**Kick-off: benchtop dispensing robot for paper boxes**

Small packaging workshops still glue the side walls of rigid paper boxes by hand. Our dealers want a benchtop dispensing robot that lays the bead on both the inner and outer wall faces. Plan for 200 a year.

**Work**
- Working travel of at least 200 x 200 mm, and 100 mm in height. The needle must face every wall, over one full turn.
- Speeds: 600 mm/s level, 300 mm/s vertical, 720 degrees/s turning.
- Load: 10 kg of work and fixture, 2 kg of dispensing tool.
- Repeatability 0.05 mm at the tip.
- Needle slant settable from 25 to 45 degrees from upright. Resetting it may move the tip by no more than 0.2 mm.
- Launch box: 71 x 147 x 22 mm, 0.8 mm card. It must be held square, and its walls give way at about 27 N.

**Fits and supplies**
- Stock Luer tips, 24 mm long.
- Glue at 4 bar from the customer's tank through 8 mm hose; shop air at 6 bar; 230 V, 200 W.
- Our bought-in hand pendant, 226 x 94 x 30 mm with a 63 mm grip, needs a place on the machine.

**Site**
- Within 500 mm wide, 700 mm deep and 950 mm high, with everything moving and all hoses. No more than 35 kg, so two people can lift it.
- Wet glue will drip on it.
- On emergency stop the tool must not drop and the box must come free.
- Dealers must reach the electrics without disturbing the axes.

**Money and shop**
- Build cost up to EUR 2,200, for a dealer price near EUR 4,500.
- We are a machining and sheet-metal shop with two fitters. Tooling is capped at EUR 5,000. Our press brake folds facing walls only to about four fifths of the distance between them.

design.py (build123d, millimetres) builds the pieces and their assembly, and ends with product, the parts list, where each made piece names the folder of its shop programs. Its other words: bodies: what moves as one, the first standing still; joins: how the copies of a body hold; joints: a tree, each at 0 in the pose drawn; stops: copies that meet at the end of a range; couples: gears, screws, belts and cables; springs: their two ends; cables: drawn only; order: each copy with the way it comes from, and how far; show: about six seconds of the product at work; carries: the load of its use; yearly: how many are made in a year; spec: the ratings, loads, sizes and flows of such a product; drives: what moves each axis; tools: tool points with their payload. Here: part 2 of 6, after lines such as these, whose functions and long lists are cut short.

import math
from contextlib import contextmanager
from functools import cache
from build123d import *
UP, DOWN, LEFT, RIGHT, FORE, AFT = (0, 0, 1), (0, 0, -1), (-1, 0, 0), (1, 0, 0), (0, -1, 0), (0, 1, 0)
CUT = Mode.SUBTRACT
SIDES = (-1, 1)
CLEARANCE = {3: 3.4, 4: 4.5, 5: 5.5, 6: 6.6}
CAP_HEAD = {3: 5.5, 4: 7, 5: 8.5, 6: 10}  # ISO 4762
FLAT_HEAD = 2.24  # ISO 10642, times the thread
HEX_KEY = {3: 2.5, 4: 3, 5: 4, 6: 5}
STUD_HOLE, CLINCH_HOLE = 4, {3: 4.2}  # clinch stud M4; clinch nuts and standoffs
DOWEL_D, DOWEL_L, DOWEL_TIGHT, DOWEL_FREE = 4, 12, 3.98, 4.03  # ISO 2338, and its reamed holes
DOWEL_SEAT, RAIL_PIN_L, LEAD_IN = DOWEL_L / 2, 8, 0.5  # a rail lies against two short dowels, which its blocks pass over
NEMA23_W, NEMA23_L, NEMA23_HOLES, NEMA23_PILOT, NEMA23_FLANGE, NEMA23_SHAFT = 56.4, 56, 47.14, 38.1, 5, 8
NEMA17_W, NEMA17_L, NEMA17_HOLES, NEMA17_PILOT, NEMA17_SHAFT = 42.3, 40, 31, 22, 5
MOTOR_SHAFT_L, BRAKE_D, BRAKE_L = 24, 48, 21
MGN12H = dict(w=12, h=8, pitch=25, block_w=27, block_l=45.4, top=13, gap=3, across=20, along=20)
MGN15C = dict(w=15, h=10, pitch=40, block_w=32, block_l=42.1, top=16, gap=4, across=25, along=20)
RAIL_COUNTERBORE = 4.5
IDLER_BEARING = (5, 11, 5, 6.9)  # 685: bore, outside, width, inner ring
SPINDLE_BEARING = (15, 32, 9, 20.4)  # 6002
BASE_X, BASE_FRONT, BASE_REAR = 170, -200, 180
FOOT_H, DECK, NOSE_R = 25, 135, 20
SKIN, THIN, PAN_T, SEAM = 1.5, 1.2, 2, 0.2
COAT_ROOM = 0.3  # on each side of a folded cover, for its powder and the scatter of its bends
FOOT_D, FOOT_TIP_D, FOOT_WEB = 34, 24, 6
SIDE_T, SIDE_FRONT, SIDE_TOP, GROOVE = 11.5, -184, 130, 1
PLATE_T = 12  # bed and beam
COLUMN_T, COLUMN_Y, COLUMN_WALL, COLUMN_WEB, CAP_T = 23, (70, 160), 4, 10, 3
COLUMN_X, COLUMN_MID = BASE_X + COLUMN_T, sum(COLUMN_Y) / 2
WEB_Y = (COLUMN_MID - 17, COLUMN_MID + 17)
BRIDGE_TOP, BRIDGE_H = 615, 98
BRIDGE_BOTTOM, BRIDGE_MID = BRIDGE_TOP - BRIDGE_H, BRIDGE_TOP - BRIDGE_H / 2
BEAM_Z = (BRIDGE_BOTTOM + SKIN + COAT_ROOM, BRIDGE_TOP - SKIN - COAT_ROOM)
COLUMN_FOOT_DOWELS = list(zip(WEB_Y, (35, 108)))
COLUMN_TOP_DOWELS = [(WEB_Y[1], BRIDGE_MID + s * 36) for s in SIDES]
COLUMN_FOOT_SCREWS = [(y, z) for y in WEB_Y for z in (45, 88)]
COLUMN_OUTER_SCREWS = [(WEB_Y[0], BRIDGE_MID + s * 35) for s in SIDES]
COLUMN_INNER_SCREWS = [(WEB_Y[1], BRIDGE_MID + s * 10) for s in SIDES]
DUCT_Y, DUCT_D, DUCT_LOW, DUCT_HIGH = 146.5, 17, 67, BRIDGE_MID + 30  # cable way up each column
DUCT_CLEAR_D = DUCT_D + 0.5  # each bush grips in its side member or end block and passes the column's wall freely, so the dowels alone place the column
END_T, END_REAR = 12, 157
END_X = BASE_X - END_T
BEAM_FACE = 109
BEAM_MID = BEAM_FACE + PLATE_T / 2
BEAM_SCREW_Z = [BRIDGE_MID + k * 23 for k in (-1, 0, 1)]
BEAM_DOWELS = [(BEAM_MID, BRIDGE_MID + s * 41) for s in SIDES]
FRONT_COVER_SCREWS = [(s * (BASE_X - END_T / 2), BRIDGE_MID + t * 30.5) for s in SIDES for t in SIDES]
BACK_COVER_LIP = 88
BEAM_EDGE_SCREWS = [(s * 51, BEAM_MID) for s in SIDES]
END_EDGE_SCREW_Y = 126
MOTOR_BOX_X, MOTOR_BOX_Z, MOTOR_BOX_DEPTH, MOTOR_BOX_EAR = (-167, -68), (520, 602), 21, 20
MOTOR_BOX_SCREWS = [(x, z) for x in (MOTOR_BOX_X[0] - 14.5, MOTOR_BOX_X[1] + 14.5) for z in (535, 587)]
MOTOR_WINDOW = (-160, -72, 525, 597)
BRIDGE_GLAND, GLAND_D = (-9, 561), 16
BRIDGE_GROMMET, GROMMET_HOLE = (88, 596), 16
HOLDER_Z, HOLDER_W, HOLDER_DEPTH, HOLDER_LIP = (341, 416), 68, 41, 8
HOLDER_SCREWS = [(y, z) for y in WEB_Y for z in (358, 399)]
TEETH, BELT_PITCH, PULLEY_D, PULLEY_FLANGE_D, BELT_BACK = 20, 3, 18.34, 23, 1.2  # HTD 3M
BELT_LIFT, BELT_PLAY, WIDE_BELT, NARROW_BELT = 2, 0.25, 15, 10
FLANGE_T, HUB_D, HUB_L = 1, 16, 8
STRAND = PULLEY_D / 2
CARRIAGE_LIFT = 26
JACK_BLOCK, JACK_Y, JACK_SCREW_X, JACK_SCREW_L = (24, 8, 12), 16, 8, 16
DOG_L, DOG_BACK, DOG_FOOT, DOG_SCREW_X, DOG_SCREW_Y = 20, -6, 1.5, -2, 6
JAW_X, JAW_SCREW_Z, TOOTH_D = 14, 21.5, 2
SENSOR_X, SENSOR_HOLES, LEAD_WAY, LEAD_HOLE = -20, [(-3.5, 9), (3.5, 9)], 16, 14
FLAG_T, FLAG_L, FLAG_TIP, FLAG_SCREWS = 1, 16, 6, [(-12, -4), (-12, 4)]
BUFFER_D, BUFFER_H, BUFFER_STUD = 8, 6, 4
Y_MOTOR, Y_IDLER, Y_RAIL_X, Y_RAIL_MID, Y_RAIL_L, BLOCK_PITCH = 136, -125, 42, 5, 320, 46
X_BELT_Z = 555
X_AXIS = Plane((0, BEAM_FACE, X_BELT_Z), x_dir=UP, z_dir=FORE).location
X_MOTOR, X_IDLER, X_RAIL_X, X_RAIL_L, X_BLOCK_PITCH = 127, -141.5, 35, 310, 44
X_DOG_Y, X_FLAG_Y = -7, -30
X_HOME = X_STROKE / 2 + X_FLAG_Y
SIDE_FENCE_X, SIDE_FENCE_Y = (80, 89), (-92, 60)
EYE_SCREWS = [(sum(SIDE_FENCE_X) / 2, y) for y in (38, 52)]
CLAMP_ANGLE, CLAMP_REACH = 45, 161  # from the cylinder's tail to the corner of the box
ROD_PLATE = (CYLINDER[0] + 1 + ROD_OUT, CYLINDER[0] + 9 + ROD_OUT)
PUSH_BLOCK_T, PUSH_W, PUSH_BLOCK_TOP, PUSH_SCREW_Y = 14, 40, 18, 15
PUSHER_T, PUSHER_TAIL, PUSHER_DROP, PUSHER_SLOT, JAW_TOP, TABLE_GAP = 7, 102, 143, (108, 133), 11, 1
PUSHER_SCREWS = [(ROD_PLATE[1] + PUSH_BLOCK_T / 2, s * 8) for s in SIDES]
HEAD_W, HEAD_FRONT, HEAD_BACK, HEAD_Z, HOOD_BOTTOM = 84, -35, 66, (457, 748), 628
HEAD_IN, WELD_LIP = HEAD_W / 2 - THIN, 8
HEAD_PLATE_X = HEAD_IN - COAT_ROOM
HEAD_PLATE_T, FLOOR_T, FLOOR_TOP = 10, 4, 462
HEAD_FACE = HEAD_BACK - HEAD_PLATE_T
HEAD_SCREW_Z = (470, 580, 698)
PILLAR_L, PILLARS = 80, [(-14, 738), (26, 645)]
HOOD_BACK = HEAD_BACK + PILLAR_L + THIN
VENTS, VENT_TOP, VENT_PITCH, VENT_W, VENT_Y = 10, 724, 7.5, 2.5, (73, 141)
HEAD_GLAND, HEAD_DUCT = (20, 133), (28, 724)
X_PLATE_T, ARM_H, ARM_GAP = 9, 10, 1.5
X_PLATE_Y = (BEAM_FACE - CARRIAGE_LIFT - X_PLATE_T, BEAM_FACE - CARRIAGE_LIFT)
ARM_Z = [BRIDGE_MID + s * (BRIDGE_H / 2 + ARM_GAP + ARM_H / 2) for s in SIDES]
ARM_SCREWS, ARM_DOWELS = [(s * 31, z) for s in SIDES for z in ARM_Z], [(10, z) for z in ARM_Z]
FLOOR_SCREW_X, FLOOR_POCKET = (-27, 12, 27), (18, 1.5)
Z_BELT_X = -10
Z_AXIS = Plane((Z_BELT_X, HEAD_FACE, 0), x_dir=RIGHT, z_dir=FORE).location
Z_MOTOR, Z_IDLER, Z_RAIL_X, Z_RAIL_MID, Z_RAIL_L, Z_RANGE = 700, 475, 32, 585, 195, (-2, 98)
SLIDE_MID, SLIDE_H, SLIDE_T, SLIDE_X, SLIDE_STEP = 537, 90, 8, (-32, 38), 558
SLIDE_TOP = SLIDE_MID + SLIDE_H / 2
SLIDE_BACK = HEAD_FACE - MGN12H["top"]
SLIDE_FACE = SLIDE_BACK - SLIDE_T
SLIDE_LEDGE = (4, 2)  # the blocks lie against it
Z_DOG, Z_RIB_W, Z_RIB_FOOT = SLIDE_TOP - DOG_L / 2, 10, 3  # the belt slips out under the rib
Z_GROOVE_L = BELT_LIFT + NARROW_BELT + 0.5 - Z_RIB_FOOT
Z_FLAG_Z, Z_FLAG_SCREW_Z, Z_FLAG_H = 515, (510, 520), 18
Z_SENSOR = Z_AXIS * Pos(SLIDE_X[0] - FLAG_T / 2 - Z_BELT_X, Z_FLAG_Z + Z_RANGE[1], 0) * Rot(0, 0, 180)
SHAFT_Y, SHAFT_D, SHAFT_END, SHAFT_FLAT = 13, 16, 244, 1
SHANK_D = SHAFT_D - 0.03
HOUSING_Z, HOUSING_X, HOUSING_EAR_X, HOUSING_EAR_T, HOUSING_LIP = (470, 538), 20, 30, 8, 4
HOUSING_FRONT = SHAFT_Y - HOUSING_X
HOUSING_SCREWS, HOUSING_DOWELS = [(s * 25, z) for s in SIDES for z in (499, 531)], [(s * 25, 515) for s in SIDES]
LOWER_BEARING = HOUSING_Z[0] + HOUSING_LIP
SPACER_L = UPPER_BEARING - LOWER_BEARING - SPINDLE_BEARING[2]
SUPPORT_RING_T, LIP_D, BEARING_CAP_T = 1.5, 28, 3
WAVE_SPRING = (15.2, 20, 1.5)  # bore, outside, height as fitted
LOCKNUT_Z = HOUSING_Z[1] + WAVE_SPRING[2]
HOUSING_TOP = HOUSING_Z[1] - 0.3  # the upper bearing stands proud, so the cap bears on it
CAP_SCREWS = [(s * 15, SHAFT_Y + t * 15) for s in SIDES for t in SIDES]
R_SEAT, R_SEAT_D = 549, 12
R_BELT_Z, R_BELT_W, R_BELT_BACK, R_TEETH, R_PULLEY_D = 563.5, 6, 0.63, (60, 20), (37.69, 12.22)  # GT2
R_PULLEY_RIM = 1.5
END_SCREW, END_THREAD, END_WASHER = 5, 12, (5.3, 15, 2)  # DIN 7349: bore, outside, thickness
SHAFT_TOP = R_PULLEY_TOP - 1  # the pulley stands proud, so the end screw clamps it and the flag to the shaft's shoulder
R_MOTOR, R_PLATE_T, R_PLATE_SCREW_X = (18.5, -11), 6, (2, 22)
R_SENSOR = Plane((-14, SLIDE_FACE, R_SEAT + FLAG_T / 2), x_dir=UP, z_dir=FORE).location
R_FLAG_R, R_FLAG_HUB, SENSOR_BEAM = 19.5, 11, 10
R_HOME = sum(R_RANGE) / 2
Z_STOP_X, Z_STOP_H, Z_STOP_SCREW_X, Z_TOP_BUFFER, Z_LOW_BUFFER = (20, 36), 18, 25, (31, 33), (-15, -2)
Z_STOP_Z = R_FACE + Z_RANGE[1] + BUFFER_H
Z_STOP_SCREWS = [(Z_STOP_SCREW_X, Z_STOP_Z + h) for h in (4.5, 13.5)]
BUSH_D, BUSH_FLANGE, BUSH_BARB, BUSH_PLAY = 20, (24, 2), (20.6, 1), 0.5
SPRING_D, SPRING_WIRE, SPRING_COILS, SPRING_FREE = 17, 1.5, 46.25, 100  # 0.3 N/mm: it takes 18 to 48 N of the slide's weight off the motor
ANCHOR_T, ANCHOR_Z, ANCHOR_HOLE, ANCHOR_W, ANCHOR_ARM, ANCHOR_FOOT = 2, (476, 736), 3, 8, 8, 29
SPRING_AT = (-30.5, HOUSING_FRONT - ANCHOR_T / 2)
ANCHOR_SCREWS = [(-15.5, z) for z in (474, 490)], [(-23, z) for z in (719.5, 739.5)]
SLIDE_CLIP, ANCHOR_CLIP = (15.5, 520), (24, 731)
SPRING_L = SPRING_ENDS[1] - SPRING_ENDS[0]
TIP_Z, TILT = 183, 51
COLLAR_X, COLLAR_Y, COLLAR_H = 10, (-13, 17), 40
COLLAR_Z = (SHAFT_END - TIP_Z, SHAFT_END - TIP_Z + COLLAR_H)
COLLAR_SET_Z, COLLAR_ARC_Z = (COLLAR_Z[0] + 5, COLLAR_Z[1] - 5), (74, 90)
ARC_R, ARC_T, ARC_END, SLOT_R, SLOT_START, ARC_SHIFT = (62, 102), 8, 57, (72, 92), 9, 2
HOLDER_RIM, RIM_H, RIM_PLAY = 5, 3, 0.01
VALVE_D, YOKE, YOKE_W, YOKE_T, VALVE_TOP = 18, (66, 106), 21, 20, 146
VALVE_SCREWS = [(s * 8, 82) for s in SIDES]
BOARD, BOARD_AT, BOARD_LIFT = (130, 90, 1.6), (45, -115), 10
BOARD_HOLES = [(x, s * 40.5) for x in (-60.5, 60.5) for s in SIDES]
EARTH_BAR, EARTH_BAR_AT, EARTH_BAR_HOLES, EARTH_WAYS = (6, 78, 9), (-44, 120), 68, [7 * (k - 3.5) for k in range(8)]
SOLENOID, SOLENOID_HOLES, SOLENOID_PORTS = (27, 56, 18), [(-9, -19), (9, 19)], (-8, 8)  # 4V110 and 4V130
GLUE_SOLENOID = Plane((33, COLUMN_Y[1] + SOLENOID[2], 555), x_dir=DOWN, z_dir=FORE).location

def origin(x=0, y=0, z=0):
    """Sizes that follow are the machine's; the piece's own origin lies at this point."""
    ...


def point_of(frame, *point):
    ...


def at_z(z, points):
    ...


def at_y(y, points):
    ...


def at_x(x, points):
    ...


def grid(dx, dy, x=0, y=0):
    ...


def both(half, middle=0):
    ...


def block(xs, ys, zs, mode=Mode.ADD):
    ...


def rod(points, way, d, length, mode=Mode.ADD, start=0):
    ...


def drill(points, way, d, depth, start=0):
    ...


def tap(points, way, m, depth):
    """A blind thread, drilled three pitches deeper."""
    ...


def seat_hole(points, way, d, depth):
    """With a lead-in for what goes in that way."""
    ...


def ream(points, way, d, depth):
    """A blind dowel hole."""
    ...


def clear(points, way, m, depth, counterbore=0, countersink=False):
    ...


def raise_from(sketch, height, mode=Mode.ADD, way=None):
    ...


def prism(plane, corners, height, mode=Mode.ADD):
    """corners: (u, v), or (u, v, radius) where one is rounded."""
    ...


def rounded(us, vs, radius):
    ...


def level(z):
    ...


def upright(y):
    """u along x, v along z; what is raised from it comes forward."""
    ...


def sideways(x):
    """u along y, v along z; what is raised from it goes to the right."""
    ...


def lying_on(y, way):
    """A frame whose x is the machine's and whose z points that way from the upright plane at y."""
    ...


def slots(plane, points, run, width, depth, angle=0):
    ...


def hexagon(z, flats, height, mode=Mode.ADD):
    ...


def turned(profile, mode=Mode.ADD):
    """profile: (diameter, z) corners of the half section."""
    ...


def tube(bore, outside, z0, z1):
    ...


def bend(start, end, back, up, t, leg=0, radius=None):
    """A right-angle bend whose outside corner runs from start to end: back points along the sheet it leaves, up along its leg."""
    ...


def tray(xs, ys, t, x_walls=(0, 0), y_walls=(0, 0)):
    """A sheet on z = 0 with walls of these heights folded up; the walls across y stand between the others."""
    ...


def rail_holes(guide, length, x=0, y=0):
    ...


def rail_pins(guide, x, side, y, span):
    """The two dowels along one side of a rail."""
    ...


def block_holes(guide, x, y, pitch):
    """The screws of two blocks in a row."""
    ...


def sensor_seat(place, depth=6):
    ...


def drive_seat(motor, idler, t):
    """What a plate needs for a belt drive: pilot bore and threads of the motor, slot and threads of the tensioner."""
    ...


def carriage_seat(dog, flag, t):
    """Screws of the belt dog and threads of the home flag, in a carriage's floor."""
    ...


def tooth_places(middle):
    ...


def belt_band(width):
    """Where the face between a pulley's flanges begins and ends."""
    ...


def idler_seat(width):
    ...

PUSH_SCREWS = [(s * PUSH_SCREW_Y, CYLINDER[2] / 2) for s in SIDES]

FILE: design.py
@cache
def make_pusher_block():
    face = ROD_PLATE[1] + PUSH_BLOCK_T
    with BuildPart() as part, origin(ROD_PLATE[1]):
        block((ROD_PLATE[1], face), both(PUSH_W / 2), (TABLE_GAP, PUSH_BLOCK_TOP))
        clear(at_x(face, PUSH_SCREWS), LEFT, 3, PUSH_BLOCK_T, 3.5)
        tap(at_z(PUSH_BLOCK_TOP, PUSHER_SCREWS), DOWN, 4, 9)
    return part.part


@cache
def make_pusher():
    top, half = PUSH_BLOCK_TOP + PUSHER_T, PUSH_W / 2
    nose, wall = CLAMP_REACH + half - 2, PUSHER_DROP + 8
    side = [(PUSHER_TAIL, top), (PUSHER_TAIL, PUSH_BLOCK_TOP), (PUSHER_DROP, PUSH_BLOCK_TOP), (PUSHER_DROP, TABLE_GAP), (nose, TABLE_GAP), (nose, JAW_TOP), (wall, JAW_TOP), (wall, top)]
    with BuildPart() as part, origin(CLAMP_REACH):
        prism(upright(half), side, PUSH_W)
        prism(level(0), [(CLAMP_REACH, 0), (CLAMP_REACH + half, -half), (CLAMP_REACH + half, half)], JAW_TOP, CUT)
        drill([(CLAMP_REACH + 2, 0, 0)], UP, 7, JAW_TOP)  # relief for the corner of the box
        slots(level(PUSH_BLOCK_TOP), [(sum(PUSHER_SLOT) / 2, y) for _, y in PUSHER_SCREWS], PUSHER_SLOT[1] - PUSHER_SLOT[0], CLEARANCE[4], PUSHER_T)
    return part.part


# ================================================================ columns and bridge
COLUMN_CHAMBERS = [(COLUMN_Y[0] + COLUMN_WALL, WEB_Y[0] - COLUMN_WEB / 2), (WEB_Y[0] + COLUMN_WEB / 2, WEB_Y[1] - COLUMN_WEB / 2), (WEB_Y[1] + COLUMN_WEB / 2, COLUMN_Y[1] - COLUMN_WALL)]
COLUMN_Z = (FOOT_H + CAP_T, BRIDGE_TOP - CAP_T)
COLUMN_AT = (BASE_X + COLUMN_T / 2, COLUMN_MID, COLUMN_Z[0])
COLUMN_R = 1.5


@cache
def column():
    """The right column, with the holes that both have; its seats at foot and top are masked for the powder."""
    with BuildPart() as part, origin(*COLUMN_AT):
        prism(level(COLUMN_Z[0]), rounded((BASE_X, COLUMN_X), COLUMN_Y, COLUMN_R), COLUMN_Z[1] - COLUMN_Z[0])
        for chamber in COLUMN_CHAMBERS:
            prism(level(COLUMN_Z[0]), rounded((BASE_X + COLUMN_WALL, COLUMN_X - COLUMN_WALL), chamber, 0.5), COLUMN_Z[1] - COLUMN_Z[0], CUT)
        tap(at_x(BASE_X, COLUMN_FOOT_SCREWS + COLUMN_INNER_SCREWS), RIGHT, 6, 15)
        ream(at_x(BASE_X, COLUMN_FOOT_DOWELS + COLUMN_TOP_DOWELS), RIGHT, DOWEL_FREE, DOWEL_SEAT + 1)
        clear(at_x(COLUMN_X, COLUMN_OUTER_SCREWS), LEFT, 5, COLUMN_T, countersink=True)
        drill([(BASE_X, DUCT_Y, z) for z in (DUCT_LOW, DUCT_HIGH)], RIGHT, DUCT_CLEAR_D, COLUMN_WALL)
        for z, way in zip(COLUMN_Z, (UP, DOWN)):
            tap([(COLUMN_AT[0], y, z) for y in WEB_Y], way, 3, 6)
    return part.part


@cache
def make_right_column():
    with BuildPart() as part:
        add(column())
        with origin(*COLUMN_AT):
            tap(at_x(COLUMN_X, HOLDER_SCREWS), LEFT, 4, 8)
    return part.part


@cache
def make_left_column():
    with BuildPart() as part:
        add(mirror(column(), Plane.YZ, mode=Mode.PRIVATE))
        with origin(-COLUMN_AT[0], *COLUMN_AT[1:]):
            drill(at_y(COLUMN_Y[1], MOTOR_BOX_SCREWS[:2]), FORE, 3, COLUMN_WALL)
    return part.part


@cache
def make_column_cap():
    with BuildPart() as part, origin(*COLUMN_AT[:2]):
        prism(level(0), rounded((BASE_X, COLUMN_X), COLUMN_Y, COLUMN_R), CAP_T)
        clear([(COLUMN_AT[0], y, CAP_T) for y in WEB_Y], DOWN, 3, CAP_T, countersink=True)
    return part.part


X_RAIL_SCREWS, X_RAIL_PINS = rail_holes(MGN15C, X_RAIL_L, X_RAIL_X), rail_pins(MGN15C, X_RAIL_X, -1, 0, 2 * X_MOTOR)
X_SENSOR = Pos(SENSOR_X, X_HOME, 0)
BEAM_AT = (0, BEAM_FACE, BRIDGE_MID)


@cache
def make_beam():
    end = END_X + GROOVE
    with BuildPart() as part, origin(*BEAM_AT):
        block(both(end), (BEAM_FACE, BEAM_FACE + PLATE_T), BEAM_Z)
        with Locations(X_AXIS):
            drive_seat(X_MOTOR, X_IDLER, PLATE_T)
            tap(at_z(0, X_RAIL_SCREWS), DOWN, 3, 6)
            ream(at_z(0, X_RAIL_PINS), DOWN, DOWEL_TIGHT, DOWEL_SEAT)
            sensor_seat(X_SENSOR)
            drill([(SENSOR_X, X_HOME - LEAD_WAY, 0)], DOWN, LEAD_HOLE, PLATE_T)  # way for the sensor's lead
        for s, z in zip(SIDES, BEAM_Z):
            tap([(s * end, BEAM_MID, v) for v in BEAM_SCREW_Z], (-s, 0, 0), 5, 9)
            ream(at_x(s * end, BEAM_DOWELS), (-s, 0, 0), DOWEL_TIGHT, DOWEL_SEAT)
            tap(at_z(z, BEAM_EDGE_SCREWS), (0, 0, -s), 3, 7.5)
    return part.part


END_AT = (END_X, COLUMN_MID, BRIDGE_MID)
X_BUFFER = (sum(X_PLATE_Y) / 2, BRIDGE_MID)
END_GRIP = 5


@cache
def make_end_block():
    """As it stands at the right; upside down it serves the left."""
    middle, front = END_X + END_T / 2, COLUMN_Y[0] + SKIN
    with BuildPart() as part, origin(*END_AT):
        block((END_X, BASE_X), (front, END_REAR), BEAM_Z)
        block((END_X, END_X + GROOVE), (BEAM_FACE - 0.1, BEAM_FACE + PLATE_T), BEAM_Z, CUT)
        clear([(BASE_X, BEAM_MID, z) for z in BEAM_SCREW_Z], LEFT, 5, END_T, END_T - GROOVE - END_GRIP)
        clear(at_x(END_X, COLUMN_INNER_SCREWS), RIGHT, 6, END_T, END_T - END_GRIP)
        drill(at_x(END_X, COLUMN_OUTER_SCREWS), RIGHT, 5, END_T)
        ream(at_x(END_X + GROOVE, BEAM_DOWELS), RIGHT, DOWEL_FREE, DOWEL_SEAT + 1)
        ream(at_x(BASE_X, COLUMN_TOP_DOWELS), LEFT, DOWEL_TIGHT, DOWEL_SEAT)
        drill([(END_X, DUCT_Y, z) for z in both(DUCT_HIGH - BRIDGE_MID, BRIDGE_MID)], RIGHT, DUCT_D, END_T)
        tap(at_x(END_X, [X_BUFFER]), RIGHT, 3, 6)
        tap(at_y(front, FRONT_COVER_SCREWS[2:]), AFT, 3, 7.5)
        for s, z in zip(SIDES, BEAM_Z):
            tap([(middle, END_EDGE_SCREW_Y, z)], (0, 0, -s), 3, 7.5)
    return part.part


@cache
def make_bridge_front():
    with BuildPart() as part, origin(y=COLUMN_Y[0], z=BRIDGE_MID):
        prism(upright(COLUMN_Y[0] + SKIN), rounded(both(BASE_X - 0.5), (BRIDGE_BOTTOM, BRIDGE_TOP), 1), SKIN)
        clear(at_y(COLUMN_Y[0], FRONT_COVER_SCREWS), AFT, 3, SKIN)
    return part.part


BACK_COVER_NUTS = MOTOR_BOX_SCREWS[2:] + [point_of(GLUE_SOLENOID, x, y, 0)[::2] for x, y in SOLENOID_HOLES]
BACK_COVER_SCREWS = BEAM_EDGE_SCREWS + [(s * (END_X + END_T / 2), END_EDGE_SCREW_Y) for s in SIDES]


@cache
def make_bridge_back():
    back, depth = COLUMN_Y[1], COLUMN_Y[1] - BACK_COVER_LIP
    with BuildPart() as part, origin(y=back, z=BRIDGE_MID):
        with Locations(lying_on(back, FORE)):
            tray(both(BASE_X - 0.5), (BRIDGE_BOTTOM, BRIDGE_TOP), SKIN, y_walls=(depth, depth))
        for z, way in ((BRIDGE_BOTTOM, UP), (BRIDGE_TOP, DOWN)):
            clear(at_z(z, BACK_COVER_SCREWS), way, 3, SKIN)
        prism(upright(back), rounded(MOTOR_WINDOW[:2], MOTOR_WINDOW[2:], 2), SKIN, CUT)
        drill(at_y(back, BACK_COVER_NUTS), FORE, CLINCH_HOLE[3], SKIN)
        drill(at_y(back, [BRIDGE_GLAND]), FORE, GLAND_D + 0.3, SKIN)
        drill(at_y(back, [BRIDGE_GROMMET]), FORE, GROMMET_HOLE, SKIN)
    return part.part


MOTOR_BOX_AT = (sum(MOTOR_BOX_X) / 2, COLUMN_Y[1], sum(MOTOR_BOX_Z) / 2)


@cache
def make_motor_box():
    mouth, wall = COLUMN_Y[1], MOTOR_BOX_DEPTH - 2 * SKIN
    with BuildPart() as part, origin(*MOTOR_BOX_AT):
        with Locations(lying_on(mouth + MOTOR_BOX_DEPTH, FORE)):
            tray(MOTOR_BOX_X, MOTOR_BOX_Z, SKIN, (wall, wall), (MOTOR_BOX_DEPTH - SEAM, MOTOR_BOX_DEPTH - SEAM))
        for s, x in zip(SIDES, MOTOR_BOX_X):
            inner = x - s * SKIN
            bend((inner, mouth, MOTOR_BOX_Z[0]), (inner, mouth, MOTOR_BOX_Z[1]), AFT, (s, 0, 0), SKIN, MOTOR_BOX_EAR + SKIN)
        clear(at_y(mouth, MOTOR_BOX_SCREWS), AFT, 3, SKIN)
    return part.part


HOLDER_AT = (COLUMN_X, COLUMN_MID, HOLDER_Z[0])


@cache
def make_pendant_holder():
    outer = COLUMN_X + HOLDER_DEPTH
    with BuildPart() as part, origin(*HOLDER_AT):
        with Locations(sideways(COLUMN_X).location):
            tray(both(HOLDER_W / 2, COLUMN_MID), HOLDER_Z, SKIN, (HOLDER_DEPTH - 2 * SKIN,) * 2)
        for s, y in zip(SIDES, both(HOLDER_W / 2, COLUMN_MID)):
            bend((outer, y, HOLDER_Z[0]), (outer, y, HOLDER_Z[1]), LEFT, (0, -s, 0), SKIN, HOLDER_LIP)
        clear(at_x(COLUMN_X, HOLDER_SCREWS), RIGHT, 4, SKIN)
    return part.part


# ================================================================ head
X_CARRIAGE_SCREWS = block_holes(MGN15C, X_RAIL_X, 0, X_BLOCK_PITCH)
X_CARRIAGE_GRIP = 12.5
X_CARRIAGE_AT = (0, X_PLATE_Y[0], BRIDGE_MID)


@cache
def make_x_carriage():
    """Its two arms reach over and under the bridge's front cover."""
    face, pad = CARRIAGE_LIFT + X_PLATE_T, MGN15C["top"]
    with BuildPart() as part, origin(*X_CARRIAGE_AT):
        (front, back), (low, high) = X_PLATE_Y, [both(ARM_H / 2, z) for z in ARM_Z]
        pad_y, pad_z = BEAM_FACE - pad, both(MGN15C["block_w"] / 2 + 1, X_BELT_Z + X_RAIL_X)
        side = [(HEAD_BACK, low[0]), (back, low[0]), (back, pad_z[0]), (pad_y, pad_z[0]), (pad_y, pad_z[1]), (back, pad_z[1]), (back, high[1]),
                (HEAD_BACK, high[1]), (HEAD_BACK, high[0]), (front, high[0]), (front, low[1]), (HEAD_BACK, low[1])]
        prism(sideways(-HEAD_W / 2), side, HEAD_W)
        clear(at_y(HEAD_BACK, ARM_SCREWS), AFT, 4, X_PLATE_Y[1] - HEAD_BACK)
        ream(at_y(HEAD_BACK, ARM_DOWELS), AFT, DOWEL_TIGHT, DOWEL_SEAT)
        with Locations(X_AXIS):
            clear(at_z(face, X_CARRIAGE_SCREWS), DOWN, 3, face - pad, face - pad - X_CARRIAGE_GRIP)
            carriage_seat(X_DOG_Y, X_FLAG_Y, X_PLATE_T)
    return part.part


Z_RAIL_SCREWS, Z_RAIL_PINS = rail_holes(MGN12H, Z_RAIL_L, Z_RAIL_X, Z_RAIL_MID), rail_pins(MGN12H, Z_RAIL_X, 1, Z_RAIL_MID, 180)
HEAD_PLATE_AT, HEAD_PLATE_MID = (0, HEAD_FACE, FLOOR_TOP), HEAD_FACE + HEAD_PLATE_T / 2
HEAD_SCREWS = [(HEAD_PLATE_MID, z) for z in HEAD_SCREW_Z]


@cache
def make_head_plate():
    with BuildPart() as part, origin(*HEAD_PLATE_AT):
        block(both(HEAD_PLATE_X), (HEAD_FACE, HEAD_BACK), (FLOOR_TOP, HEAD_Z[1] - THIN - COAT_ROOM))
        with Locations(Z_AXIS):
            drive_seat(Z_MOTOR, Z_IDLER, HEAD_PLATE_T)
            tap(at_z(0, Z_RAIL_SCREWS), DOWN, 3, 6)
            ream(at_z(0, Z_RAIL_PINS), DOWN, DOWEL_TIGHT, DOWEL_SEAT)
        sensor_seat(Z_SENSOR)
        drill(at_y(HEAD_FACE, ARM_SCREWS + PILLARS), AFT, 4, HEAD_PLATE_T)
        drill(at_y(HEAD_FACE, ANCHOR_SCREWS[1]), AFT, 3, HEAD_PLATE_T)
        seat_hole(at_y(HEAD_BACK, ARM_DOWELS), FORE, DOWEL_FREE, HEAD_PLATE_T)
        clear(at_y(HEAD_FACE, Z_STOP_SCREWS), AFT, 3, HEAD_PLATE_T)
        drill(at_y(HEAD_FACE, [HEAD_DUCT]), AFT, DUCT_D, HEAD_PLATE_T)
        tap([(x, HEAD_PLATE_MID, FLOOR_TOP) for x in FLOOR_SCREW_X], UP, 3, 7)
        for s in SIDES:
            tap(at_x(s * HEAD_PLATE_X, HEAD_SCREWS), (-s, 0, 0), 3, 6)
    return part.part


@cache
def make_head_floor():
    with BuildPart() as part, origin(y=SHAFT_Y):
        edge, front, (pocket, deep) = HEAD_PLATE_X, HEAD_FRONT + THIN + COAT_ROOM, FLOOR_POCKET
        prism(level(0), [(-edge, front, 3), (edge, front, 3), (edge, HEAD_BACK), (-edge, HEAD_BACK)], FLOOR_T)
        prism(level(FLOOR_T - deep), rounded(both(pocket / 2, Z_BELT_X), both(pocket / 2, HEAD_FACE - BELT_LIFT - NARROW_BELT / 2), 3.5), deep, CUT)  # room for the idler as the belt is tensioned
        seat_hole([(0, SHAFT_Y, FLOOR_T)], DOWN, BUSH_D, FLOOR_T)
        drill(at_z(0, [Z_LOW_BUFFER]), UP, 3, FLOOR_T)
        clear([(x, HEAD_PLATE_MID, 0) for x in FLOOR_SCREW_X], UP, 3, FLOOR_T, countersink=True)
    return part.part


BUSH_END, BUSH_NECK = -FLOOR_T - BUSH_BARB[1], BUSH_D - 0.05
BUSH_PROFILE = [(SHAFT_D + BUSH_PLAY, BUSH_END), (BUSH_D - 0.2, BUSH_END), (BUSH_BARB[0], BUSH_END + 0.7), (BUSH_BARB[0], -FLOOR_T - 0.1), (BUSH_NECK, -FLOOR_T - 0.1), (BUSH_NECK, 0),
                (BUSH_FLANGE[0], 0), BUSH_FLANGE, (SHAFT_D + BUSH_PLAY, BUSH_FLANGE[1])]


@cache
def make_wiper_bush():
    with BuildPart() as part:
        turned(BUSH_PROFILE)
    return part.part


COVER_AT, HOOD_AT = (0, HEAD_FRONT, HEAD_Z[0]), (0, HOOD_BACK, HOOD_BOTTOM)


@cache
def make_head_cover():
    depth = HEAD_BACK - HEAD_FRONT
    with BuildPart() as part, origin(*COVER_AT):
        with Locations(lying_on(HEAD_FRONT, AFT)):
            tray(both(HEAD_W / 2), (-HEAD_Z[1], -HEAD_Z[0]), THIN, (WELD_LIP, depth), (depth, 0))  # too deep for the brake in one piece: the left side is welded on
        clear(at_x(HEAD_W / 2, HEAD_SCREWS), LEFT, 3, THIN)
    return part.part


@cache
def make_head_side():
    with BuildPart() as part, origin(*COVER_AT):
        block((-HEAD_W / 2, -HEAD_IN), (HEAD_FRONT + WELD_LIP, HEAD_BACK), HEAD_Z)
        clear(at_x(-HEAD_W / 2, HEAD_SCREWS), RIGHT, 3, THIN)
    return part.part


def vents(x, front, rear):
    slots(sideways(x), [((front + rear) / 2, VENT_TOP - k * VENT_PITCH) for k in range(VENTS)], rear - front - VENT_W, VENT_W, THIN)


@cache
def make_hood_side():
    with BuildPart() as part, origin(*HOOD_AT):
        block((-HEAD_W / 2, -HEAD_IN), (HEAD_BACK, HOOD_BACK - WELD_LIP), (HOOD_BOTTOM, HEAD_Z[1]))
        vents(-HEAD_W / 2, VENT_Y[0], HOOD_BACK - WELD_LIP - 4)
    return part.part


@cache
def make_motor_hood():
    depth = HOOD_BACK - HEAD_BACK
    with BuildPart() as part, origin(*HOOD_AT):
        with Locations(lying_on(HOOD_BACK, FORE)):
            tray(both(HEAD_W / 2), (HOOD_BOTTOM, HEAD_Z[1]), THIN, (WELD_LIP, depth), (depth, depth))  # the left side is welded on
        vents(HEAD_IN, *VENT_Y)
        clear(at_y(HOOD_BACK, PILLARS), FORE, 4, THIN)
        drill([(*HEAD_GLAND, HEAD_Z[1])], DOWN, GLAND_D + 0.3, THIN)
    return part.part


SLIDE_SCREWS = block_holes(MGN12H, Z_RAIL_X, SLIDE_MID, BLOCK_PITCH)
SLIDE_GRIP = 5
SLIDE_AT, SLIDE_EDGE = (0, SLIDE_BACK, SLIDE_MID), SLIDE_FACE + SLIDE_T / 2
Z_JAW = Z_AXIS * Pos(0, Z_DOG, 0) * Rot(0, 0, 180)
Z_RIB_X = Z_BELT_X - STRAND


@cache
def make_z_carriage():
    (left, right), bottom, ledge = SLIDE_X, SLIDE_MID - SLIDE_H / 2, Z_BELT_X + Z_RAIL_X - MGN12H["block_w"] / 2
    with BuildPart() as part, origin(*SLIDE_AT):
        prism(upright(SLIDE_BACK), [(left, bottom), (right, bottom), (right, SLIDE_TOP), (Z_RIB_X, SLIDE_TOP), (Z_RIB_X, SLIDE_STEP, 3.5), (left, SLIDE_STEP)], SLIDE_T)
        block((Z_RIB_X, Z_RIB_X + Z_RIB_W), (SLIDE_BACK, HEAD_FACE - Z_RIB_FOOT), both(DOG_L / 2, Z_DOG))
        block((ledge - SLIDE_LEDGE[0], ledge), (SLIDE_BACK, SLIDE_BACK + SLIDE_LEDGE[1]), (bottom, SLIDE_TOP))
        drill([(Z_RIB_X, HEAD_FACE - Z_RIB_FOOT, z) for z in tooth_places(Z_DOG)], FORE, TOOTH_D, Z_GROOVE_L)  # grooves for the belt's teeth
        with Locations(Z_AXIS):
            clear(at_z(MGN12H["top"] + SLIDE_T, SLIDE_SCREWS), DOWN, 3, SLIDE_T, SLIDE_T - SLIDE_GRIP)
        drill(at_y(SLIDE_FACE, HOUSING_SCREWS), AFT, 4, SLIDE_T)
        seat_hole(at_y(SLIDE_FACE, HOUSING_DOWELS), AFT, DOWEL_TIGHT, SLIDE_T)
        with Locations(R_SENSOR):
            drill(at_z(0, SENSOR_HOLES), DOWN, 3, SLIDE_T)
        tap([(Z_RIB_X, SLIDE_EDGE, z) for z in both(DOG_SCREW_Y, Z_DOG)], RIGHT, 3, 6)
        tap([(left, SLIDE_EDGE, z) for z in Z_FLAG_SCREW_Z], RIGHT, 3, 6)
        tap([(x, SLIDE_EDGE, SLIDE_TOP) for x in R_PLATE_SCREW_X], DOWN, 3, 7)
    return part.part


Z_FLAG_AT = (SLIDE_X[0], SLIDE_EDGE, Z_FLAG_Z)


@cache
def make_z_flag():
    with BuildPart() as part, origin(*Z_FLAG_AT):
        prism(sideways(SLIDE_X[0] - FLAG_T), rounded((SLIDE_FACE, HEAD_FACE - FLAG_TIP), both(Z_FLAG_H / 2, Z_FLAG_Z), 1), FLAG_T)
        clear([(SLIDE_X[0], SLIDE_EDGE, z) for z in Z_FLAG_SCREW_Z], LEFT, 3, FLAG_T)
    return part.part


Z_STOP_AT = (Z_STOP_SCREW_X, HEAD_FACE, Z_STOP_Z)


@cache
def make_z_stop():
    with BuildPart() as part, origin(*Z_STOP_AT):
        block(Z_STOP_X, (Z_TOP_BUFFER[1] - 5, HEAD_FACE), (Z_STOP_Z, Z_STOP_Z + Z_STOP_H))
        tap(at_y(HEAD_FACE, Z_STOP_SCREWS), FORE, 3, 7)
        tap([(*Z_TOP_BUFFER, Z_STOP_Z)], UP, 3, 6)
    return part.part


HOUSING_AT = (0, SHAFT_Y, HOUSING_Z[0])


@cache
def make_spindle_housing():
    ear, height = SLIDE_FACE - HOUSING_EAR_T, HOUSING_TOP - HOUSING_Z[0]
    with BuildPart() as part, origin(*HOUSING_AT):
        block(both(HOUSING_X), (HOUSING_FRONT, SLIDE_FACE), (HOUSING_Z[0], HOUSING_TOP))
        block(both(HOUSING_EAR_X), (ear, SLIDE_FACE), (HOUSING_Z[0], HOUSING_TOP))
        seat_hole([(0, SHAFT_Y, HOUSING_TOP)], DOWN, SPINDLE_BEARING[1], height - HOUSING_LIP)  # H7: the 6002 bearings slide in
        drill([(0, SHAFT_Y, HOUSING_TOP)], DOWN, LIP_D, height)
        tap(at_z(HOUSING_TOP, CAP_SCREWS), DOWN, 3, 8)
        clear(at_y(ear, HOUSING_SCREWS), AFT, 4, HOUSING_EAR_T)
        seat_hole(at_y(SLIDE_FACE, HOUSING_DOWELS), FORE, DOWEL_FREE, HOUSING_EAR_T)
        tap(at_y(HOUSING_FRONT, ANCHOR_SCREWS[0] + [SLIDE_CLIP]), AFT, 3, 6)
    return part.part


@cache
def make_bearing_cap():
    with BuildPart() as part, origin(y=SHAFT_Y):
        prism(level(0), rounded(both(HOUSING_X), both(HOUSING_X, SHAFT_Y), 2), BEARING_CAP_T)
        drill([(0, SHAFT_Y, 0)], UP, LIP_D, BEARING_CAP_T)
        clear(at_z(BEARING_CAP_T, CAP_SCREWS), DOWN, 3, BEARING_CAP_T, countersink=True)
    return part.part


OUTER_SPACER = (LIP_D, SPINDLE_BEARING[1] - 0.2)


@cache
def make_outer_spacer():
    with BuildPart() as part:
        tube(*OUTER_SPACER, 0, SPACER_L)
    return part.part


SHAFT_SHOULDER, JOURNAL_END = LOWER_BEARING - SUPPORT_RING_T, LOWER_BEARING + SPINDLE_BEARING[2] + 1
SLIDING_D = SPINDLE_BEARING[0] - 0.01  # the upper inner ring slides on it, so that the wave spring preloads both bearings
SHAFT_UNDERCUT, SHAFT_RELIEF = (14.4, SHAFT_SHOULDER, SHAFT_SHOULDER + 1), (13.4, LOCKNUT_Z - 0.5, LOCKNUT_Z + 1.5)

SHAFT_PROFILE = [(d, z - SHAFT_END) for d, z in [
    (0, SHAFT_END), (SHAFT_D - 1, SHAFT_END), (SHANK_D, SHAFT_END + 0.5), (SHANK_D, SHAFT_SHOULDER),
    SHAFT_UNDERCUT[:2], SHAFT_UNDERCUT[::2], (SPINDLE_BEARING[0], SHAFT_UNDERCUT[2]), (SPINDLE_BEARING[0], JOURNAL_END), (SLIDING_D, JOURNAL_END),
    (SLIDING_D, SHAFT_RELIEF[1]), SHAFT_RELIEF[:2], SHAFT_RELIEF[::2], (SPINDLE_BEARING[0], SHAFT_RELIEF[2]),
    (SPINDLE_BEARING[0], R_SEAT - 0.5), (SPINDLE_BEARING[0] - 1, R_SEAT), (R_SEAT_D - 0.02, R_SEAT), (R_SEAT_D - 0.02, SHAFT_TOP - 0.5), (R_SEAT_D - 1, SHAFT_TOP), (0, SHAFT_TOP)]]


@cache
def make_tool_shaft():
    """Flats for the set screws at both ends; M15 x 1 for the locknut, and a thread in the top for the end screw."""
    with BuildPart() as part:
        turned(SHAFT_PROFILE)
        block(both(SHAFT_D), (-SHAFT_D, SHAFT_FLAT - SHAFT_D / 2), (0, COLLAR_H - 1), CUT)
        block(both(SHAFT_D), (-SHAFT_D, SHAFT_FLAT - R_SEAT_D / 2), (R_SEAT - SHAFT_END, SHAFT_TOP - SHAFT_END), CUT)
        tap([(0, 0, SHAFT_TOP - SHAFT_END)], DOWN, END_SCREW, END_THREAD)
    return part.part


@cache
def make_r_flag():
    """A half disc: it covers the sensor in the upper half of the range, which tells the way home."""
    x, y, _ = point_of(R_SENSOR, 0, 0, SENSOR_BEAM)
    with BuildPart() as part:
        with BuildSketch():
            Circle(R_FLAG_R)
            Rectangle(3 * R_FLAG_R, 2 * R_FLAG_R, rotation=math.degrees(math.atan2(y - SHAFT_Y, x)) - R_HOME, align=(Align.CENTER, Align.MIN), mode=CUT)
            Circle(R_FLAG_HUB)
        extrude(amount=FLAG_T)
        with BuildSketch() as key:
            Circle(R_SEAT_D / 2 + 0.1)
            with Locations((0, SHAFT_FLAT - R_SEAT_D / 2 - 0.1)):
                Rectangle(R_SEAT_D * 2, R_SEAT_D * 2, align=(Align.CENTER, Align.MIN), mode=Mode.INTERSECT)
        extrude(amount=FLAG_T, mode=CUT)
    return part.part


R_MOTOR_SCREWS = grid(NEMA17_HOLES, NEMA17_HOLES, *R_MOTOR)


@cache
def make_r_motor_plate():
    with BuildPart() as part, origin(*R_MOTOR):
        prism(level(0), rounded((-4, R_MOTOR[0] + 21), (R_MOTOR[1] - 21, SLIDE_BACK), 3), R_PLATE_T)
        seat_hole(at_z(R_PLATE_T, [R_MOTOR]), DOWN, NEMA17_PILOT + 0.1, R_PLATE_T)
        clear(at_z(0, R_MOTOR_SCREWS), UP, 3, R_PLATE_T)
        slots(level(0), [(x, SLIDE_EDGE - 0.5) for x in R_PLATE_SCREW_X], 2, CLEARANCE[3], R_PLATE_T, 90)  # to tension the belt
    return part.part


ANCHORS_AT = [(*SPRING_AT, z) for z in ANCHOR_Z]


@cache
def make_lower_spring_anchor():
    (left, right), root, tip = both(ANCHOR_W / 2, SPRING_AT[0]), ANCHOR_Z[0], ANCHOR_Z[0] + ANCHOR_W / 2
    foot, bottom, top = both(ANCHOR_W / 2 + 0.5, ANCHOR_SCREWS[0][0][0]), root - ANCHOR_ARM, ANCHOR_SCREWS[0][1][1] + ANCHOR_W / 2 + 0.5
    with BuildPart() as part, origin(*ANCHORS_AT[0]):
        prism(upright(HOUSING_FRONT), [(left, bottom, 2), (foot[1], bottom, 2), (foot[1], top, 2), (foot[0], top, 2), (foot[0], root, 1), (right, root, 1), (right, tip, 2), (left, tip, 2)], ANCHOR_T)
        clear(at_y(HOUSING_FRONT, ANCHOR_SCREWS[0]), FORE, 3, ANCHOR_T)
        drill([(SPRING_AT[0], HOUSING_FRONT, ANCHOR_Z[0])], FORE, ANCHOR_HOLE, ANCHOR_T)
    return part.part


@cache
def make_upper_spring_anchor():
    (front, back), root, tip = both(ANCHOR_W / 2, SPRING_AT[1]), ANCHOR_Z[1], ANCHOR_Z[1] - ANCHOR_W / 2
    x, knee, top = SPRING_AT[0] - ANCHOR_T / 2, HEAD_FACE - 2 * ANCHOR_T, root + ANCHOR_ARM
    bottom = top - ANCHOR_FOOT
    with BuildPart() as part, origin(*ANCHORS_AT[1]):
        prism(sideways(x), [(front, top, 2), (knee, top), (knee, bottom), (knee - 2 * ANCHOR_ARM, bottom), (back + ANCHOR_ARM, root), (back, root, 1), (back, tip, 2), (front, tip, 2)], ANCHOR_T)
        bend((x, HEAD_FACE, bottom), (x, HEAD_FACE, top), FORE, RIGHT, ANCHOR_T, ANCHOR_SCREWS[1][0][0] + ANCHOR_W / 2 + 0.5 - x)
        clear(at_y(HEAD_FACE, ANCHOR_SCREWS[1]), FORE, 3, ANCHOR_T)
        clear(at_x(x, [ANCHOR_CLIP]), RIGHT, 3, ANCHOR_T)
        drill([(x, SPRING_AT[1], ANCHOR_Z[1])], RIGHT, ANCHOR_HOLE, ANCHOR_T)
    return part.part


@cache
def make_balance_spring():
    with BuildPart() as part:
        tube(SPRING_D - 2 * SPRING_WIRE, SPRING_D, 0, SPRING_L)
    return part.part


# ================================================================ tool
@cache
def make_shaft_clamp():
    with BuildPart() as part, origin(z=COLLAR_Z[0]):
        block(both(COLLAR_X), COLLAR_Y, COLLAR_Z)
        seat_hole([(0, 0, COLLAR_Z[1])], DOWN, SHAFT_D, COLLAR_H)
        drill([(0, COLLAR_Y[0], z) for z in COLLAR_SET_Z], AFT, 5, -COLLAR_Y[0])
        drill([(0, COLLAR_Y[1], z) for z in COLLAR_ARC_Z], FORE, 4, COLLAR_Y[1])
    return part.part


@cache
def make_arc():
    """Its edges and slots are struck from the tip: the edges guide the valve holder, and the slots take the screws that clamp it."""
    far = Vector(0, 2 * ARC_R[1]).rotate(Axis.Z, ARC_END)
    with BuildPart() as part:
        with BuildSketch(upright(ARC_T)):
            Circle(ARC_R[1])
            Circle(ARC_R[0], mode=CUT)
            Polygon((0, 0), (COLLAR_X, 0), (COLLAR_X, 2 * ARC_R[1]), (far.X, 2 * ARC_R[1]), (far.X, far.Y), align=None, mode=Mode.INTERSECT)
            for radius in SLOT_R:
                SlotArc(Edge.make_circle(radius, start_angle=90 + SLOT_START, end_angle=90 + TILT), CLEARANCE[4], mode=CUT)
        extrude(amount=ARC_T)
        slots(upright(ARC_T), [(0, z) for z in COLLAR_ARC_Z], ARC_SHIFT, CLEARANCE[4], ARC_T)  # to centre the tip
    return part.part


@cache
def make_valve_holder():
    """Two curved rims, fitted to their own arc, ride on its edges and keep the tip within 0.08 of the shaft's line at any tilt."""
    thick = COLLAR_Y[1] - YOKE_T / 2
    with BuildPart() as part, origin(y=YOKE_T / 2, z=sum(SLOT_R) / 2):
        prism(upright(COLLAR_Y[1] + RIM_H), rounded(both(YOKE_W / 2), (ARC_R[0] - HOLDER_RIM, ARC_R[1] + HOLDER_RIM), 1), thick + RIM_H)
        with BuildSketch(upright(COLLAR_Y[1] + RIM_H)) as channel:
            Circle(ARC_R[1] + RIM_PLAY)
            Circle(ARC_R[0] - RIM_PLAY, mode=CUT)
        raise_from(channel.sketch, RIM_H, CUT)
        drill([(0, YOKE_T / 2, z) for z in SLOT_R], AFT, 4, thick)
        drill(at_y(YOKE_T / 2, VALVE_SCREWS), AFT, 3, thick)
    return part.part


@cache
def make_controller_board():
    with BuildPart() as part:
        prism(level(0), rounded(both(BOARD[0] / 2), both(BOARD[1] / 2), 2), BOARD[2])
        drill(at_z(0, BOARD_HOLES), UP, 3.2, BOARD[2])
    return part.part


# ================================================================ bought parts
@cache
def make_screw(kind, m, length):
    """Origin on the face that bears on the work, shank toward -z."""
    point = [(0, -length), (0.77 * m, -length), (m, 0.12 * m - length)]
    head, top = {
        "cap": ([(m, 0), (CAP_HEAD[m], 0), (CAP_HEAD[m], 0.9 * m), (CAP_HEAD[m] - 0.2 * m, m), (0, m)], m),
        "button": ([(m, 0), (1.9 * m, 0), (1.9 * m, 0.08 * m), (1.7 * m, 0.25 * m), (1.3 * m, 0.44 * m), (0.85 * m, 0.55 * m), (0, 0.55 * m)], 0.55 * m),
        "flat": ([(m, -(FLAT_HEAD - 1) * m / 2), (FLAT_HEAD * m, 0), (0, 0)], 0),
        "set": ([(m, 0), (0, 0)], 0),
    }[kind]
    with BuildPart() as part:
        turned(point + head)
        hexagon(top - 0.4 * m, HEX_KEY[m] if kind == "cap" else 0.5 * m if kind == "set" else 0.63 * m, 0.4 * m, CUT)
    return part.part


@cache
def make_jack_screw():  # ISO 4017 M4: a spanner reaches it from the side
    with BuildPart() as part:
        turned([(0, -JACK_SCREW_L), (3.1, -JACK_SCREW_L), (4, 0.45 - JACK_SCREW_L), (4, 0), (0, 0)])
        hexagon(0, 7, 2.8)
    return part.part


@cache
def make_nut(bore, flats, height):
    with BuildPart() as part:
        hexagon(0, flats, height)
        drill([(0, 0, 0)], UP, bore, height)
    return part.part


@cache
def make_ring(bore, outside, height):
    with BuildPart() as part:
        tube(bore, outside, 0, height)
    return part.part


@cache
def make_dowel(length):
    with BuildPart() as part:
        turned([(0, 0), (DOWEL_D - 0.8, 0), (DOWEL_D, 0.4), (DOWEL_D, length - 0.4), (DOWEL_D - 0.8, length), (0, length)])
    return part.part


@cache
def make_clinch_nut(m, outside, height):
    with BuildPart() as part:
        turned([(m, -0.9), (CLINCH_HOLE[m], -0.9), (CLINCH_HOLE[m], 0), (outside, 0), (outside, height), (m, height)])
    return part.part


@cache
def make_earth_stud():
    with BuildPart() as part:
        turned([(0, 0), (4, 0), (4, 11.5), (3.1, 12), (0, 12)])
    return part.part


@cache
def make_earth_bar():
    w, length, h = EARTH_BAR
    with BuildPart() as part:
        block(both(w / 2), both(length / 2), (0, h))
        rod([(0, y, h) for y in EARTH_WAYS], UP, 5, 3)  # a clamping screw for each wire
        drill([(-w / 2, y, h / 2) for y in EARTH_WAYS], RIGHT, 3, w)
        drill([(0, y, 0) for y in both(EARTH_BAR_HOLES / 2)], UP, 3.3, h)
    return part.part


@cache
def make_wave_spring():
    """Its waves are left off."""
    bore, outside, height = WAVE_SPRING
    return make_ring(bore, outside, height)


@cache
def make_spindle_inner_ring():
    bore, _, width, ring = SPINDLE_BEARING
    return make_ring(bore, ring, width)


@cache
def make_spindle_outer_ring():
    """With its balls and recessed shields."""
    bore, outside, width, ring = SPINDLE_BEARING
    inside, lip = ring + 0.1, outside - (ring - bore)
    with BuildPart() as part:
        turned([(inside, 0.3), (lip, 0.3), (lip, 0), (outside - 0.5, 0), (outside, 0.25), (outside, width - 0.25), (outside - 0.5, width), (lip, width), (lip, width - 0.3), (inside, width - 0.3)])
    return part.part


LOCKNUT_H = 8.6


@cache
def make_locknut():  # GUK M15x1, with a nylon ring
    with BuildPart() as part:
        turned([(SPINDLE_BEARING[0], 0), (21, 0), (24, 1), (24, 5.5), (21, 6), (21, LOCKNUT_H), (SPINDLE_BEARING[0], LOCKNUT_H)])
        with PolarLocations(12.5, 4):
            block(both(2), both(2), (0, LOCKNUT_H), CUT)
    return part.part


def stator(width, length, pilot, pilot_h, shaft):
    half, corner = width / 2, 4
    outline = [(s * x, s * y) for s in SIDES for x, y in ((half, corner - half), (half, half - corner), (half - corner, half), (corner - half, half))]
    prism(level(-length), outline, length)
    rod([(0, 0, 0)], UP, pilot, pilot_h)
    block(both(8), (-half - 5, -half), (2 - length, 11 - length))  # keyed socket
    drill([(0, 0, 8 - length)], UP, 0.55 * width, length - 16)
    drill([(0, 0, 3 - length)], UP, shaft + 0.06, length)


def rotor(width, length, shaft):
    with BuildPart() as part:
        rod([(0, 0, 3.1 - length)], UP, shaft, length - 3.1 + MOTOR_SHAFT_L)
        rod([(0, 0, 8.1 - length)], UP, 0.55 * width - 0.6, length - 16.2)
        block((shaft / 2 - 0.5, shaft), both(shaft), (3, MOTOR_SHAFT_L), CUT)
    return part.part


@cache
def make_stepper_57():  # NEMA 23
    with BuildPart() as part:
        stator(NEMA23_W, NEMA23_L, NEMA23_PILOT, 1.6, NEMA23_SHAFT)
        prism(level(-NEMA23_FLANGE), rounded(both(NEMA23_W / 2), both(NEMA23_W / 2), 4), NEMA23_FLANGE)
        drill([(0, 0, -NEMA23_FLANGE)], UP, NEMA23_SHAFT + 0.06, NEMA23_FLANGE)
        for x, y in grid(NEMA23_HOLES + 4, NEMA23_HOLES + 4):
            prism(level(-NEMA23_L), rounded(both(6.5, x), both(6.5, y), 4), NEMA23_L - NEMA23_FLANGE, CUT)
        drill(at_z(0, grid(NEMA23_HOLES, NEMA23_HOLES)), DOWN, 5, NEMA23_FLANGE)
    return part.part


BRAKE_SOCKET = (0, -BRAKE_D / 2 - 4, -NEMA23_L - BRAKE_L / 2)


@cache
def make_brake_stepper():
    """Springs shut the brake on the motor's tail; its coil opens it."""
    x, y, z = BRAKE_SOCKET
    with BuildPart() as part:
        add(make_stepper_57())
        rod([(0, 0, -NEMA23_L)], DOWN, BRAKE_D, BRAKE_L)
        block(both(4, x), (y, 1 - BRAKE_D / 2), both(3, z))  # keyed socket
    return part.part


@cache
def make_rotor_57():
    return rotor(NEMA23_W, NEMA23_L, NEMA23_SHAFT)


@cache
def make_stepper_42():  # NEMA 17
    with BuildPart() as part:
        stator(NEMA17_W, NEMA17_L, NEMA17_PILOT, 2, NEMA17_SHAFT)
        drill(at_z(0, grid(NEMA17_HOLES, NEMA17_HOLES)), DOWN, 3, 5)
    return part.part


@cache
def make_rotor_42():
    return rotor(NEMA17_W, NEMA17_L, NEMA17_SHAFT)


def toothed_band(teeth, d, groove, band, flange):
    low, high = band
    with BuildSketch(level(low)) as section:
        Circle(d / 2)
        with PolarLocations(d / 2 - 0.15 * groove, teeth):
            Circle(groove / 2, mode=CUT)
    raise_from(section.sketch, high - low)
    if flange:
        rod([(0, 0, low - FLANGE_T), (0, 0, high)], UP, flange, FLANGE_T)


def pulley(teeth, d, groove, band, flange, hub, hub_l, bore, m):
    """The hub lies under the toothed band; its set screw lies along +x."""
    root = band[0] - FLANGE_T * bool(flange)
    with BuildPart() as part:
        toothed_band(teeth, d, groove, band, flange)
        rod([(0, 0, root)], DOWN, hub, hub_l)
        drill([(0, 0, root - hub_l)], UP, bore + 0.02, hub_l + band[1] - root + FLANGE_T)
        drill([(0, 0, root - hub_l / 2)], RIGHT, m, hub)
    return part.part


@cache
def make_idler(width):
    """With the outer rings, balls and shields of its two bearings."""
    _, outside, bearing, ring = IDLER_BEARING
    with BuildPart() as part:
        toothed_band(TEETH, PULLEY_D, 1.8, belt_band(width), PULLEY_FLANGE_D)
        drill([(0, 0, 0)], UP, ring + 0.1, 2 * width)
        drill([(0, 0, 0)], UP, outside - 1.5, idler_seat(width) + 0.3)
        drill([(0, 0, idler_seat(width) + 2 * bearing - 0.3)], UP, outside, width)
    return part.part


@cache
def make_idler_core():
    """The inner rings of those bearings."""
    bore, _, bearing, ring = IDLER_BEARING
    return make_ring(bore, ring, 2 * bearing)


PULLEY_SCREW_Z = BELT_LIFT - BELT_PLAY - FLANGE_T - HUB_L / 2
R_HUB = ((22, R_BELT_Z - R_PULLEY_RIM - R_SEAT - FLAG_T), (13, 7))


@cache
def make_drive_pulley(width):
    return pulley(TEETH, PULLEY_D, 1.8, belt_band(width), PULLEY_FLANGE_D, HUB_D, HUB_L, NEMA23_SHAFT, 4)


@cache
def make_shaft_pulley():
    return pulley(R_TEETH[0], R_PULLEY_D[0], 1.1, (-R_PULLEY_RIM, R_BELT_W + R_PULLEY_RIM), 0, *R_HUB[0], R_SEAT_D - 0.02, 4)


@cache
def make_r_motor_pulley():
    return pulley(R_TEETH[1], R_PULLEY_D[1], 1.1, (-0.5, R_BELT_W + 0.5), 16, *R_HUB[1], NEMA17_SHAFT, 3)


@cache
def make_belt(span, width, diameters=(PULLEY_D, PULLEY_D), back=BELT_BACK):
    """The back of a toothed belt round wheels at the origin and at y = span; its teeth are left off."""
    lean = (diameters[0] - diameters[1]) / 2 / span
    with BuildPart() as part:
        for more, mode in ((back, Mode.ADD), (0, CUT)):
            radii = [d / 2 + more for d in diameters]
            first, second = ([(s * r * math.sqrt(1 - lean**2), y + r * lean) for s in SIDES] for r, y in zip(radii, (0, span)))
            with BuildSketch():
                with BuildLine():
                    ThreePointArc(first[0], (0, -radii[0]), first[1])
                    Line(first[1], second[1])
                    ThreePointArc(second[1], (0, span + radii[1]), second[0])
                    Line(second[0], first[0])
                make_face()
            extrude(amount=width, dir=UP, mode=mode)
    return part.part


def rail_section(guide, play):
    half, top = guide["w"] / 2 + play, guide["h"] + play
    groove = guide["h"] - 2.6
    side = [(half, 0), (half, groove - 1.2 + play), (half - 0.9, groove - 0.4 + play), (half - 0.9, groove + 0.4 - play), (half, groove + 1.2 - play), (half, top)]
    return side + [(-x, z) for x, z in reversed(side)]


def rail(guide, length):
    with BuildPart() as part:
        prism(upright(length / 2), rail_section(guide, 0), length)
        holes = at_z(guide["h"], rail_holes(guide, length))
        drill(holes, DOWN, 3.5, guide["h"])
        drill(holes, DOWN, 6, RAIL_COUNTERBORE)
    return part.part


def guide_block(guide):
    with BuildPart() as part:
        block(both(guide["block_w"] / 2), both(guide["block_l"] / 2 - 6), (guide["gap"], guide["top"]))
        block(both(guide["block_w"] / 2 - 0.4), both(guide["block_l"] / 2), (guide["gap"], guide["top"] - 0.4))  # end caps with wipers
        prism(upright(guide["block_l"] / 2), rail_section(guide, 0.04), guide["block_l"], CUT)
        drill(at_z(guide["top"], grid(guide["across"], guide["along"])), DOWN, 3, guide["gap"] + 0.8)
    return part.part


@cache
def make_y_rail():
    return rail(MGN12H, Y_RAIL_L)


@cache
def make_x_rail():
    return rail(MGN15C, X_RAIL_L)


@cache
def make_z_rail():
    return rail(MGN12H, Z_RAIL_L)


@cache
def make_block_12():
    return guide_block(MGN12H)


@cache
def make_block_15():
    return guide_block(MGN15C)


@cache
def make_pillar(m, flats, length):
    with BuildPart() as part:
        hexagon(0, flats, length)
        rod([(0, 0, 0)], DOWN, m, 2 * m)
        drill([(0, 0, length)], DOWN, m, 2.5 * m)
    return part.part


@cache
def make_buffer():
    with BuildPart() as part:
        turned([(0, -BUFFER_STUD), (3, -BUFFER_STUD), (3, 0), (BUFFER_D, 0), (BUFFER_D, BUFFER_H - 1), (BUFFER_D - 2, BUFFER_H), (0, BUFFER_H)])
    return part.part


@cache
def make_slot_sensor():
    with BuildPart() as part:
        block(both(6.5), both(4), (0, 12))
        block(both(2.5), both(4), (4, 12), CUT)
        block(both(6.5), (4, 13), (0, 3))
        drill(at_z(0, SENSOR_HOLES), UP, 3.2, 3)
    return part.part


EYE_H = 12


@cache
def make_work_sensor():
    with BuildPart() as part, origin(*EYE_SCREWS[0]):
        prism(level(0), rounded((SIDE_FENCE_X[0] + 1, 104), (34, 56), 2), EYE_H)
        rod([(104, 49, EYE_H / 2)], RIGHT, 6, 4)
        drill([(SIDE_FENCE_X[0] + 1, 45, EYE_H / 2)], RIGHT, 7, 0.6)
        drill(at_z(0, EYE_SCREWS), UP, 3.2, EYE_H)
    return part.part


@cache
def make_foot():
    with BuildPart() as part:
        turned([(6.5, 0), (FOOT_D, 0), (FOOT_TIP_D + 1, 2 - FOOT_H), (FOOT_TIP_D - 2, -FOOT_H), (13, -FOOT_H), (13, -FOOT_WEB), (6.5, -FOOT_WEB)])
    return part.part


GLAND_L, GLAND_BORE, CONDUIT_D, CONDUIT_GRIP = 25, 12, 13, 14
ELBOW_R, ELBOW_RISE, ELBOW_CUP = 19, 32, 19


def conduit_cup(length):
    return [(GLAND_BORE, 0), (21, 0), (21, length - 5), (22, length - 5), (22, length - 1), (20, length), (CONDUIT_D + 0.4, length),
            (CONDUIT_D + 0.4, length - CONDUIT_GRIP - 1), (GLAND_BORE, length - CONDUIT_GRIP - 1)]


@cache
def make_gland():
    with BuildPart() as part:
        turned(conduit_cup(GLAND_L))
        rod([(0, 0, 0)], DOWN, GLAND_D, 8)
        hexagon(0, 20, 3)
        drill([(0, 0, -8)], UP, GLAND_BORE, 11)
    return part.part
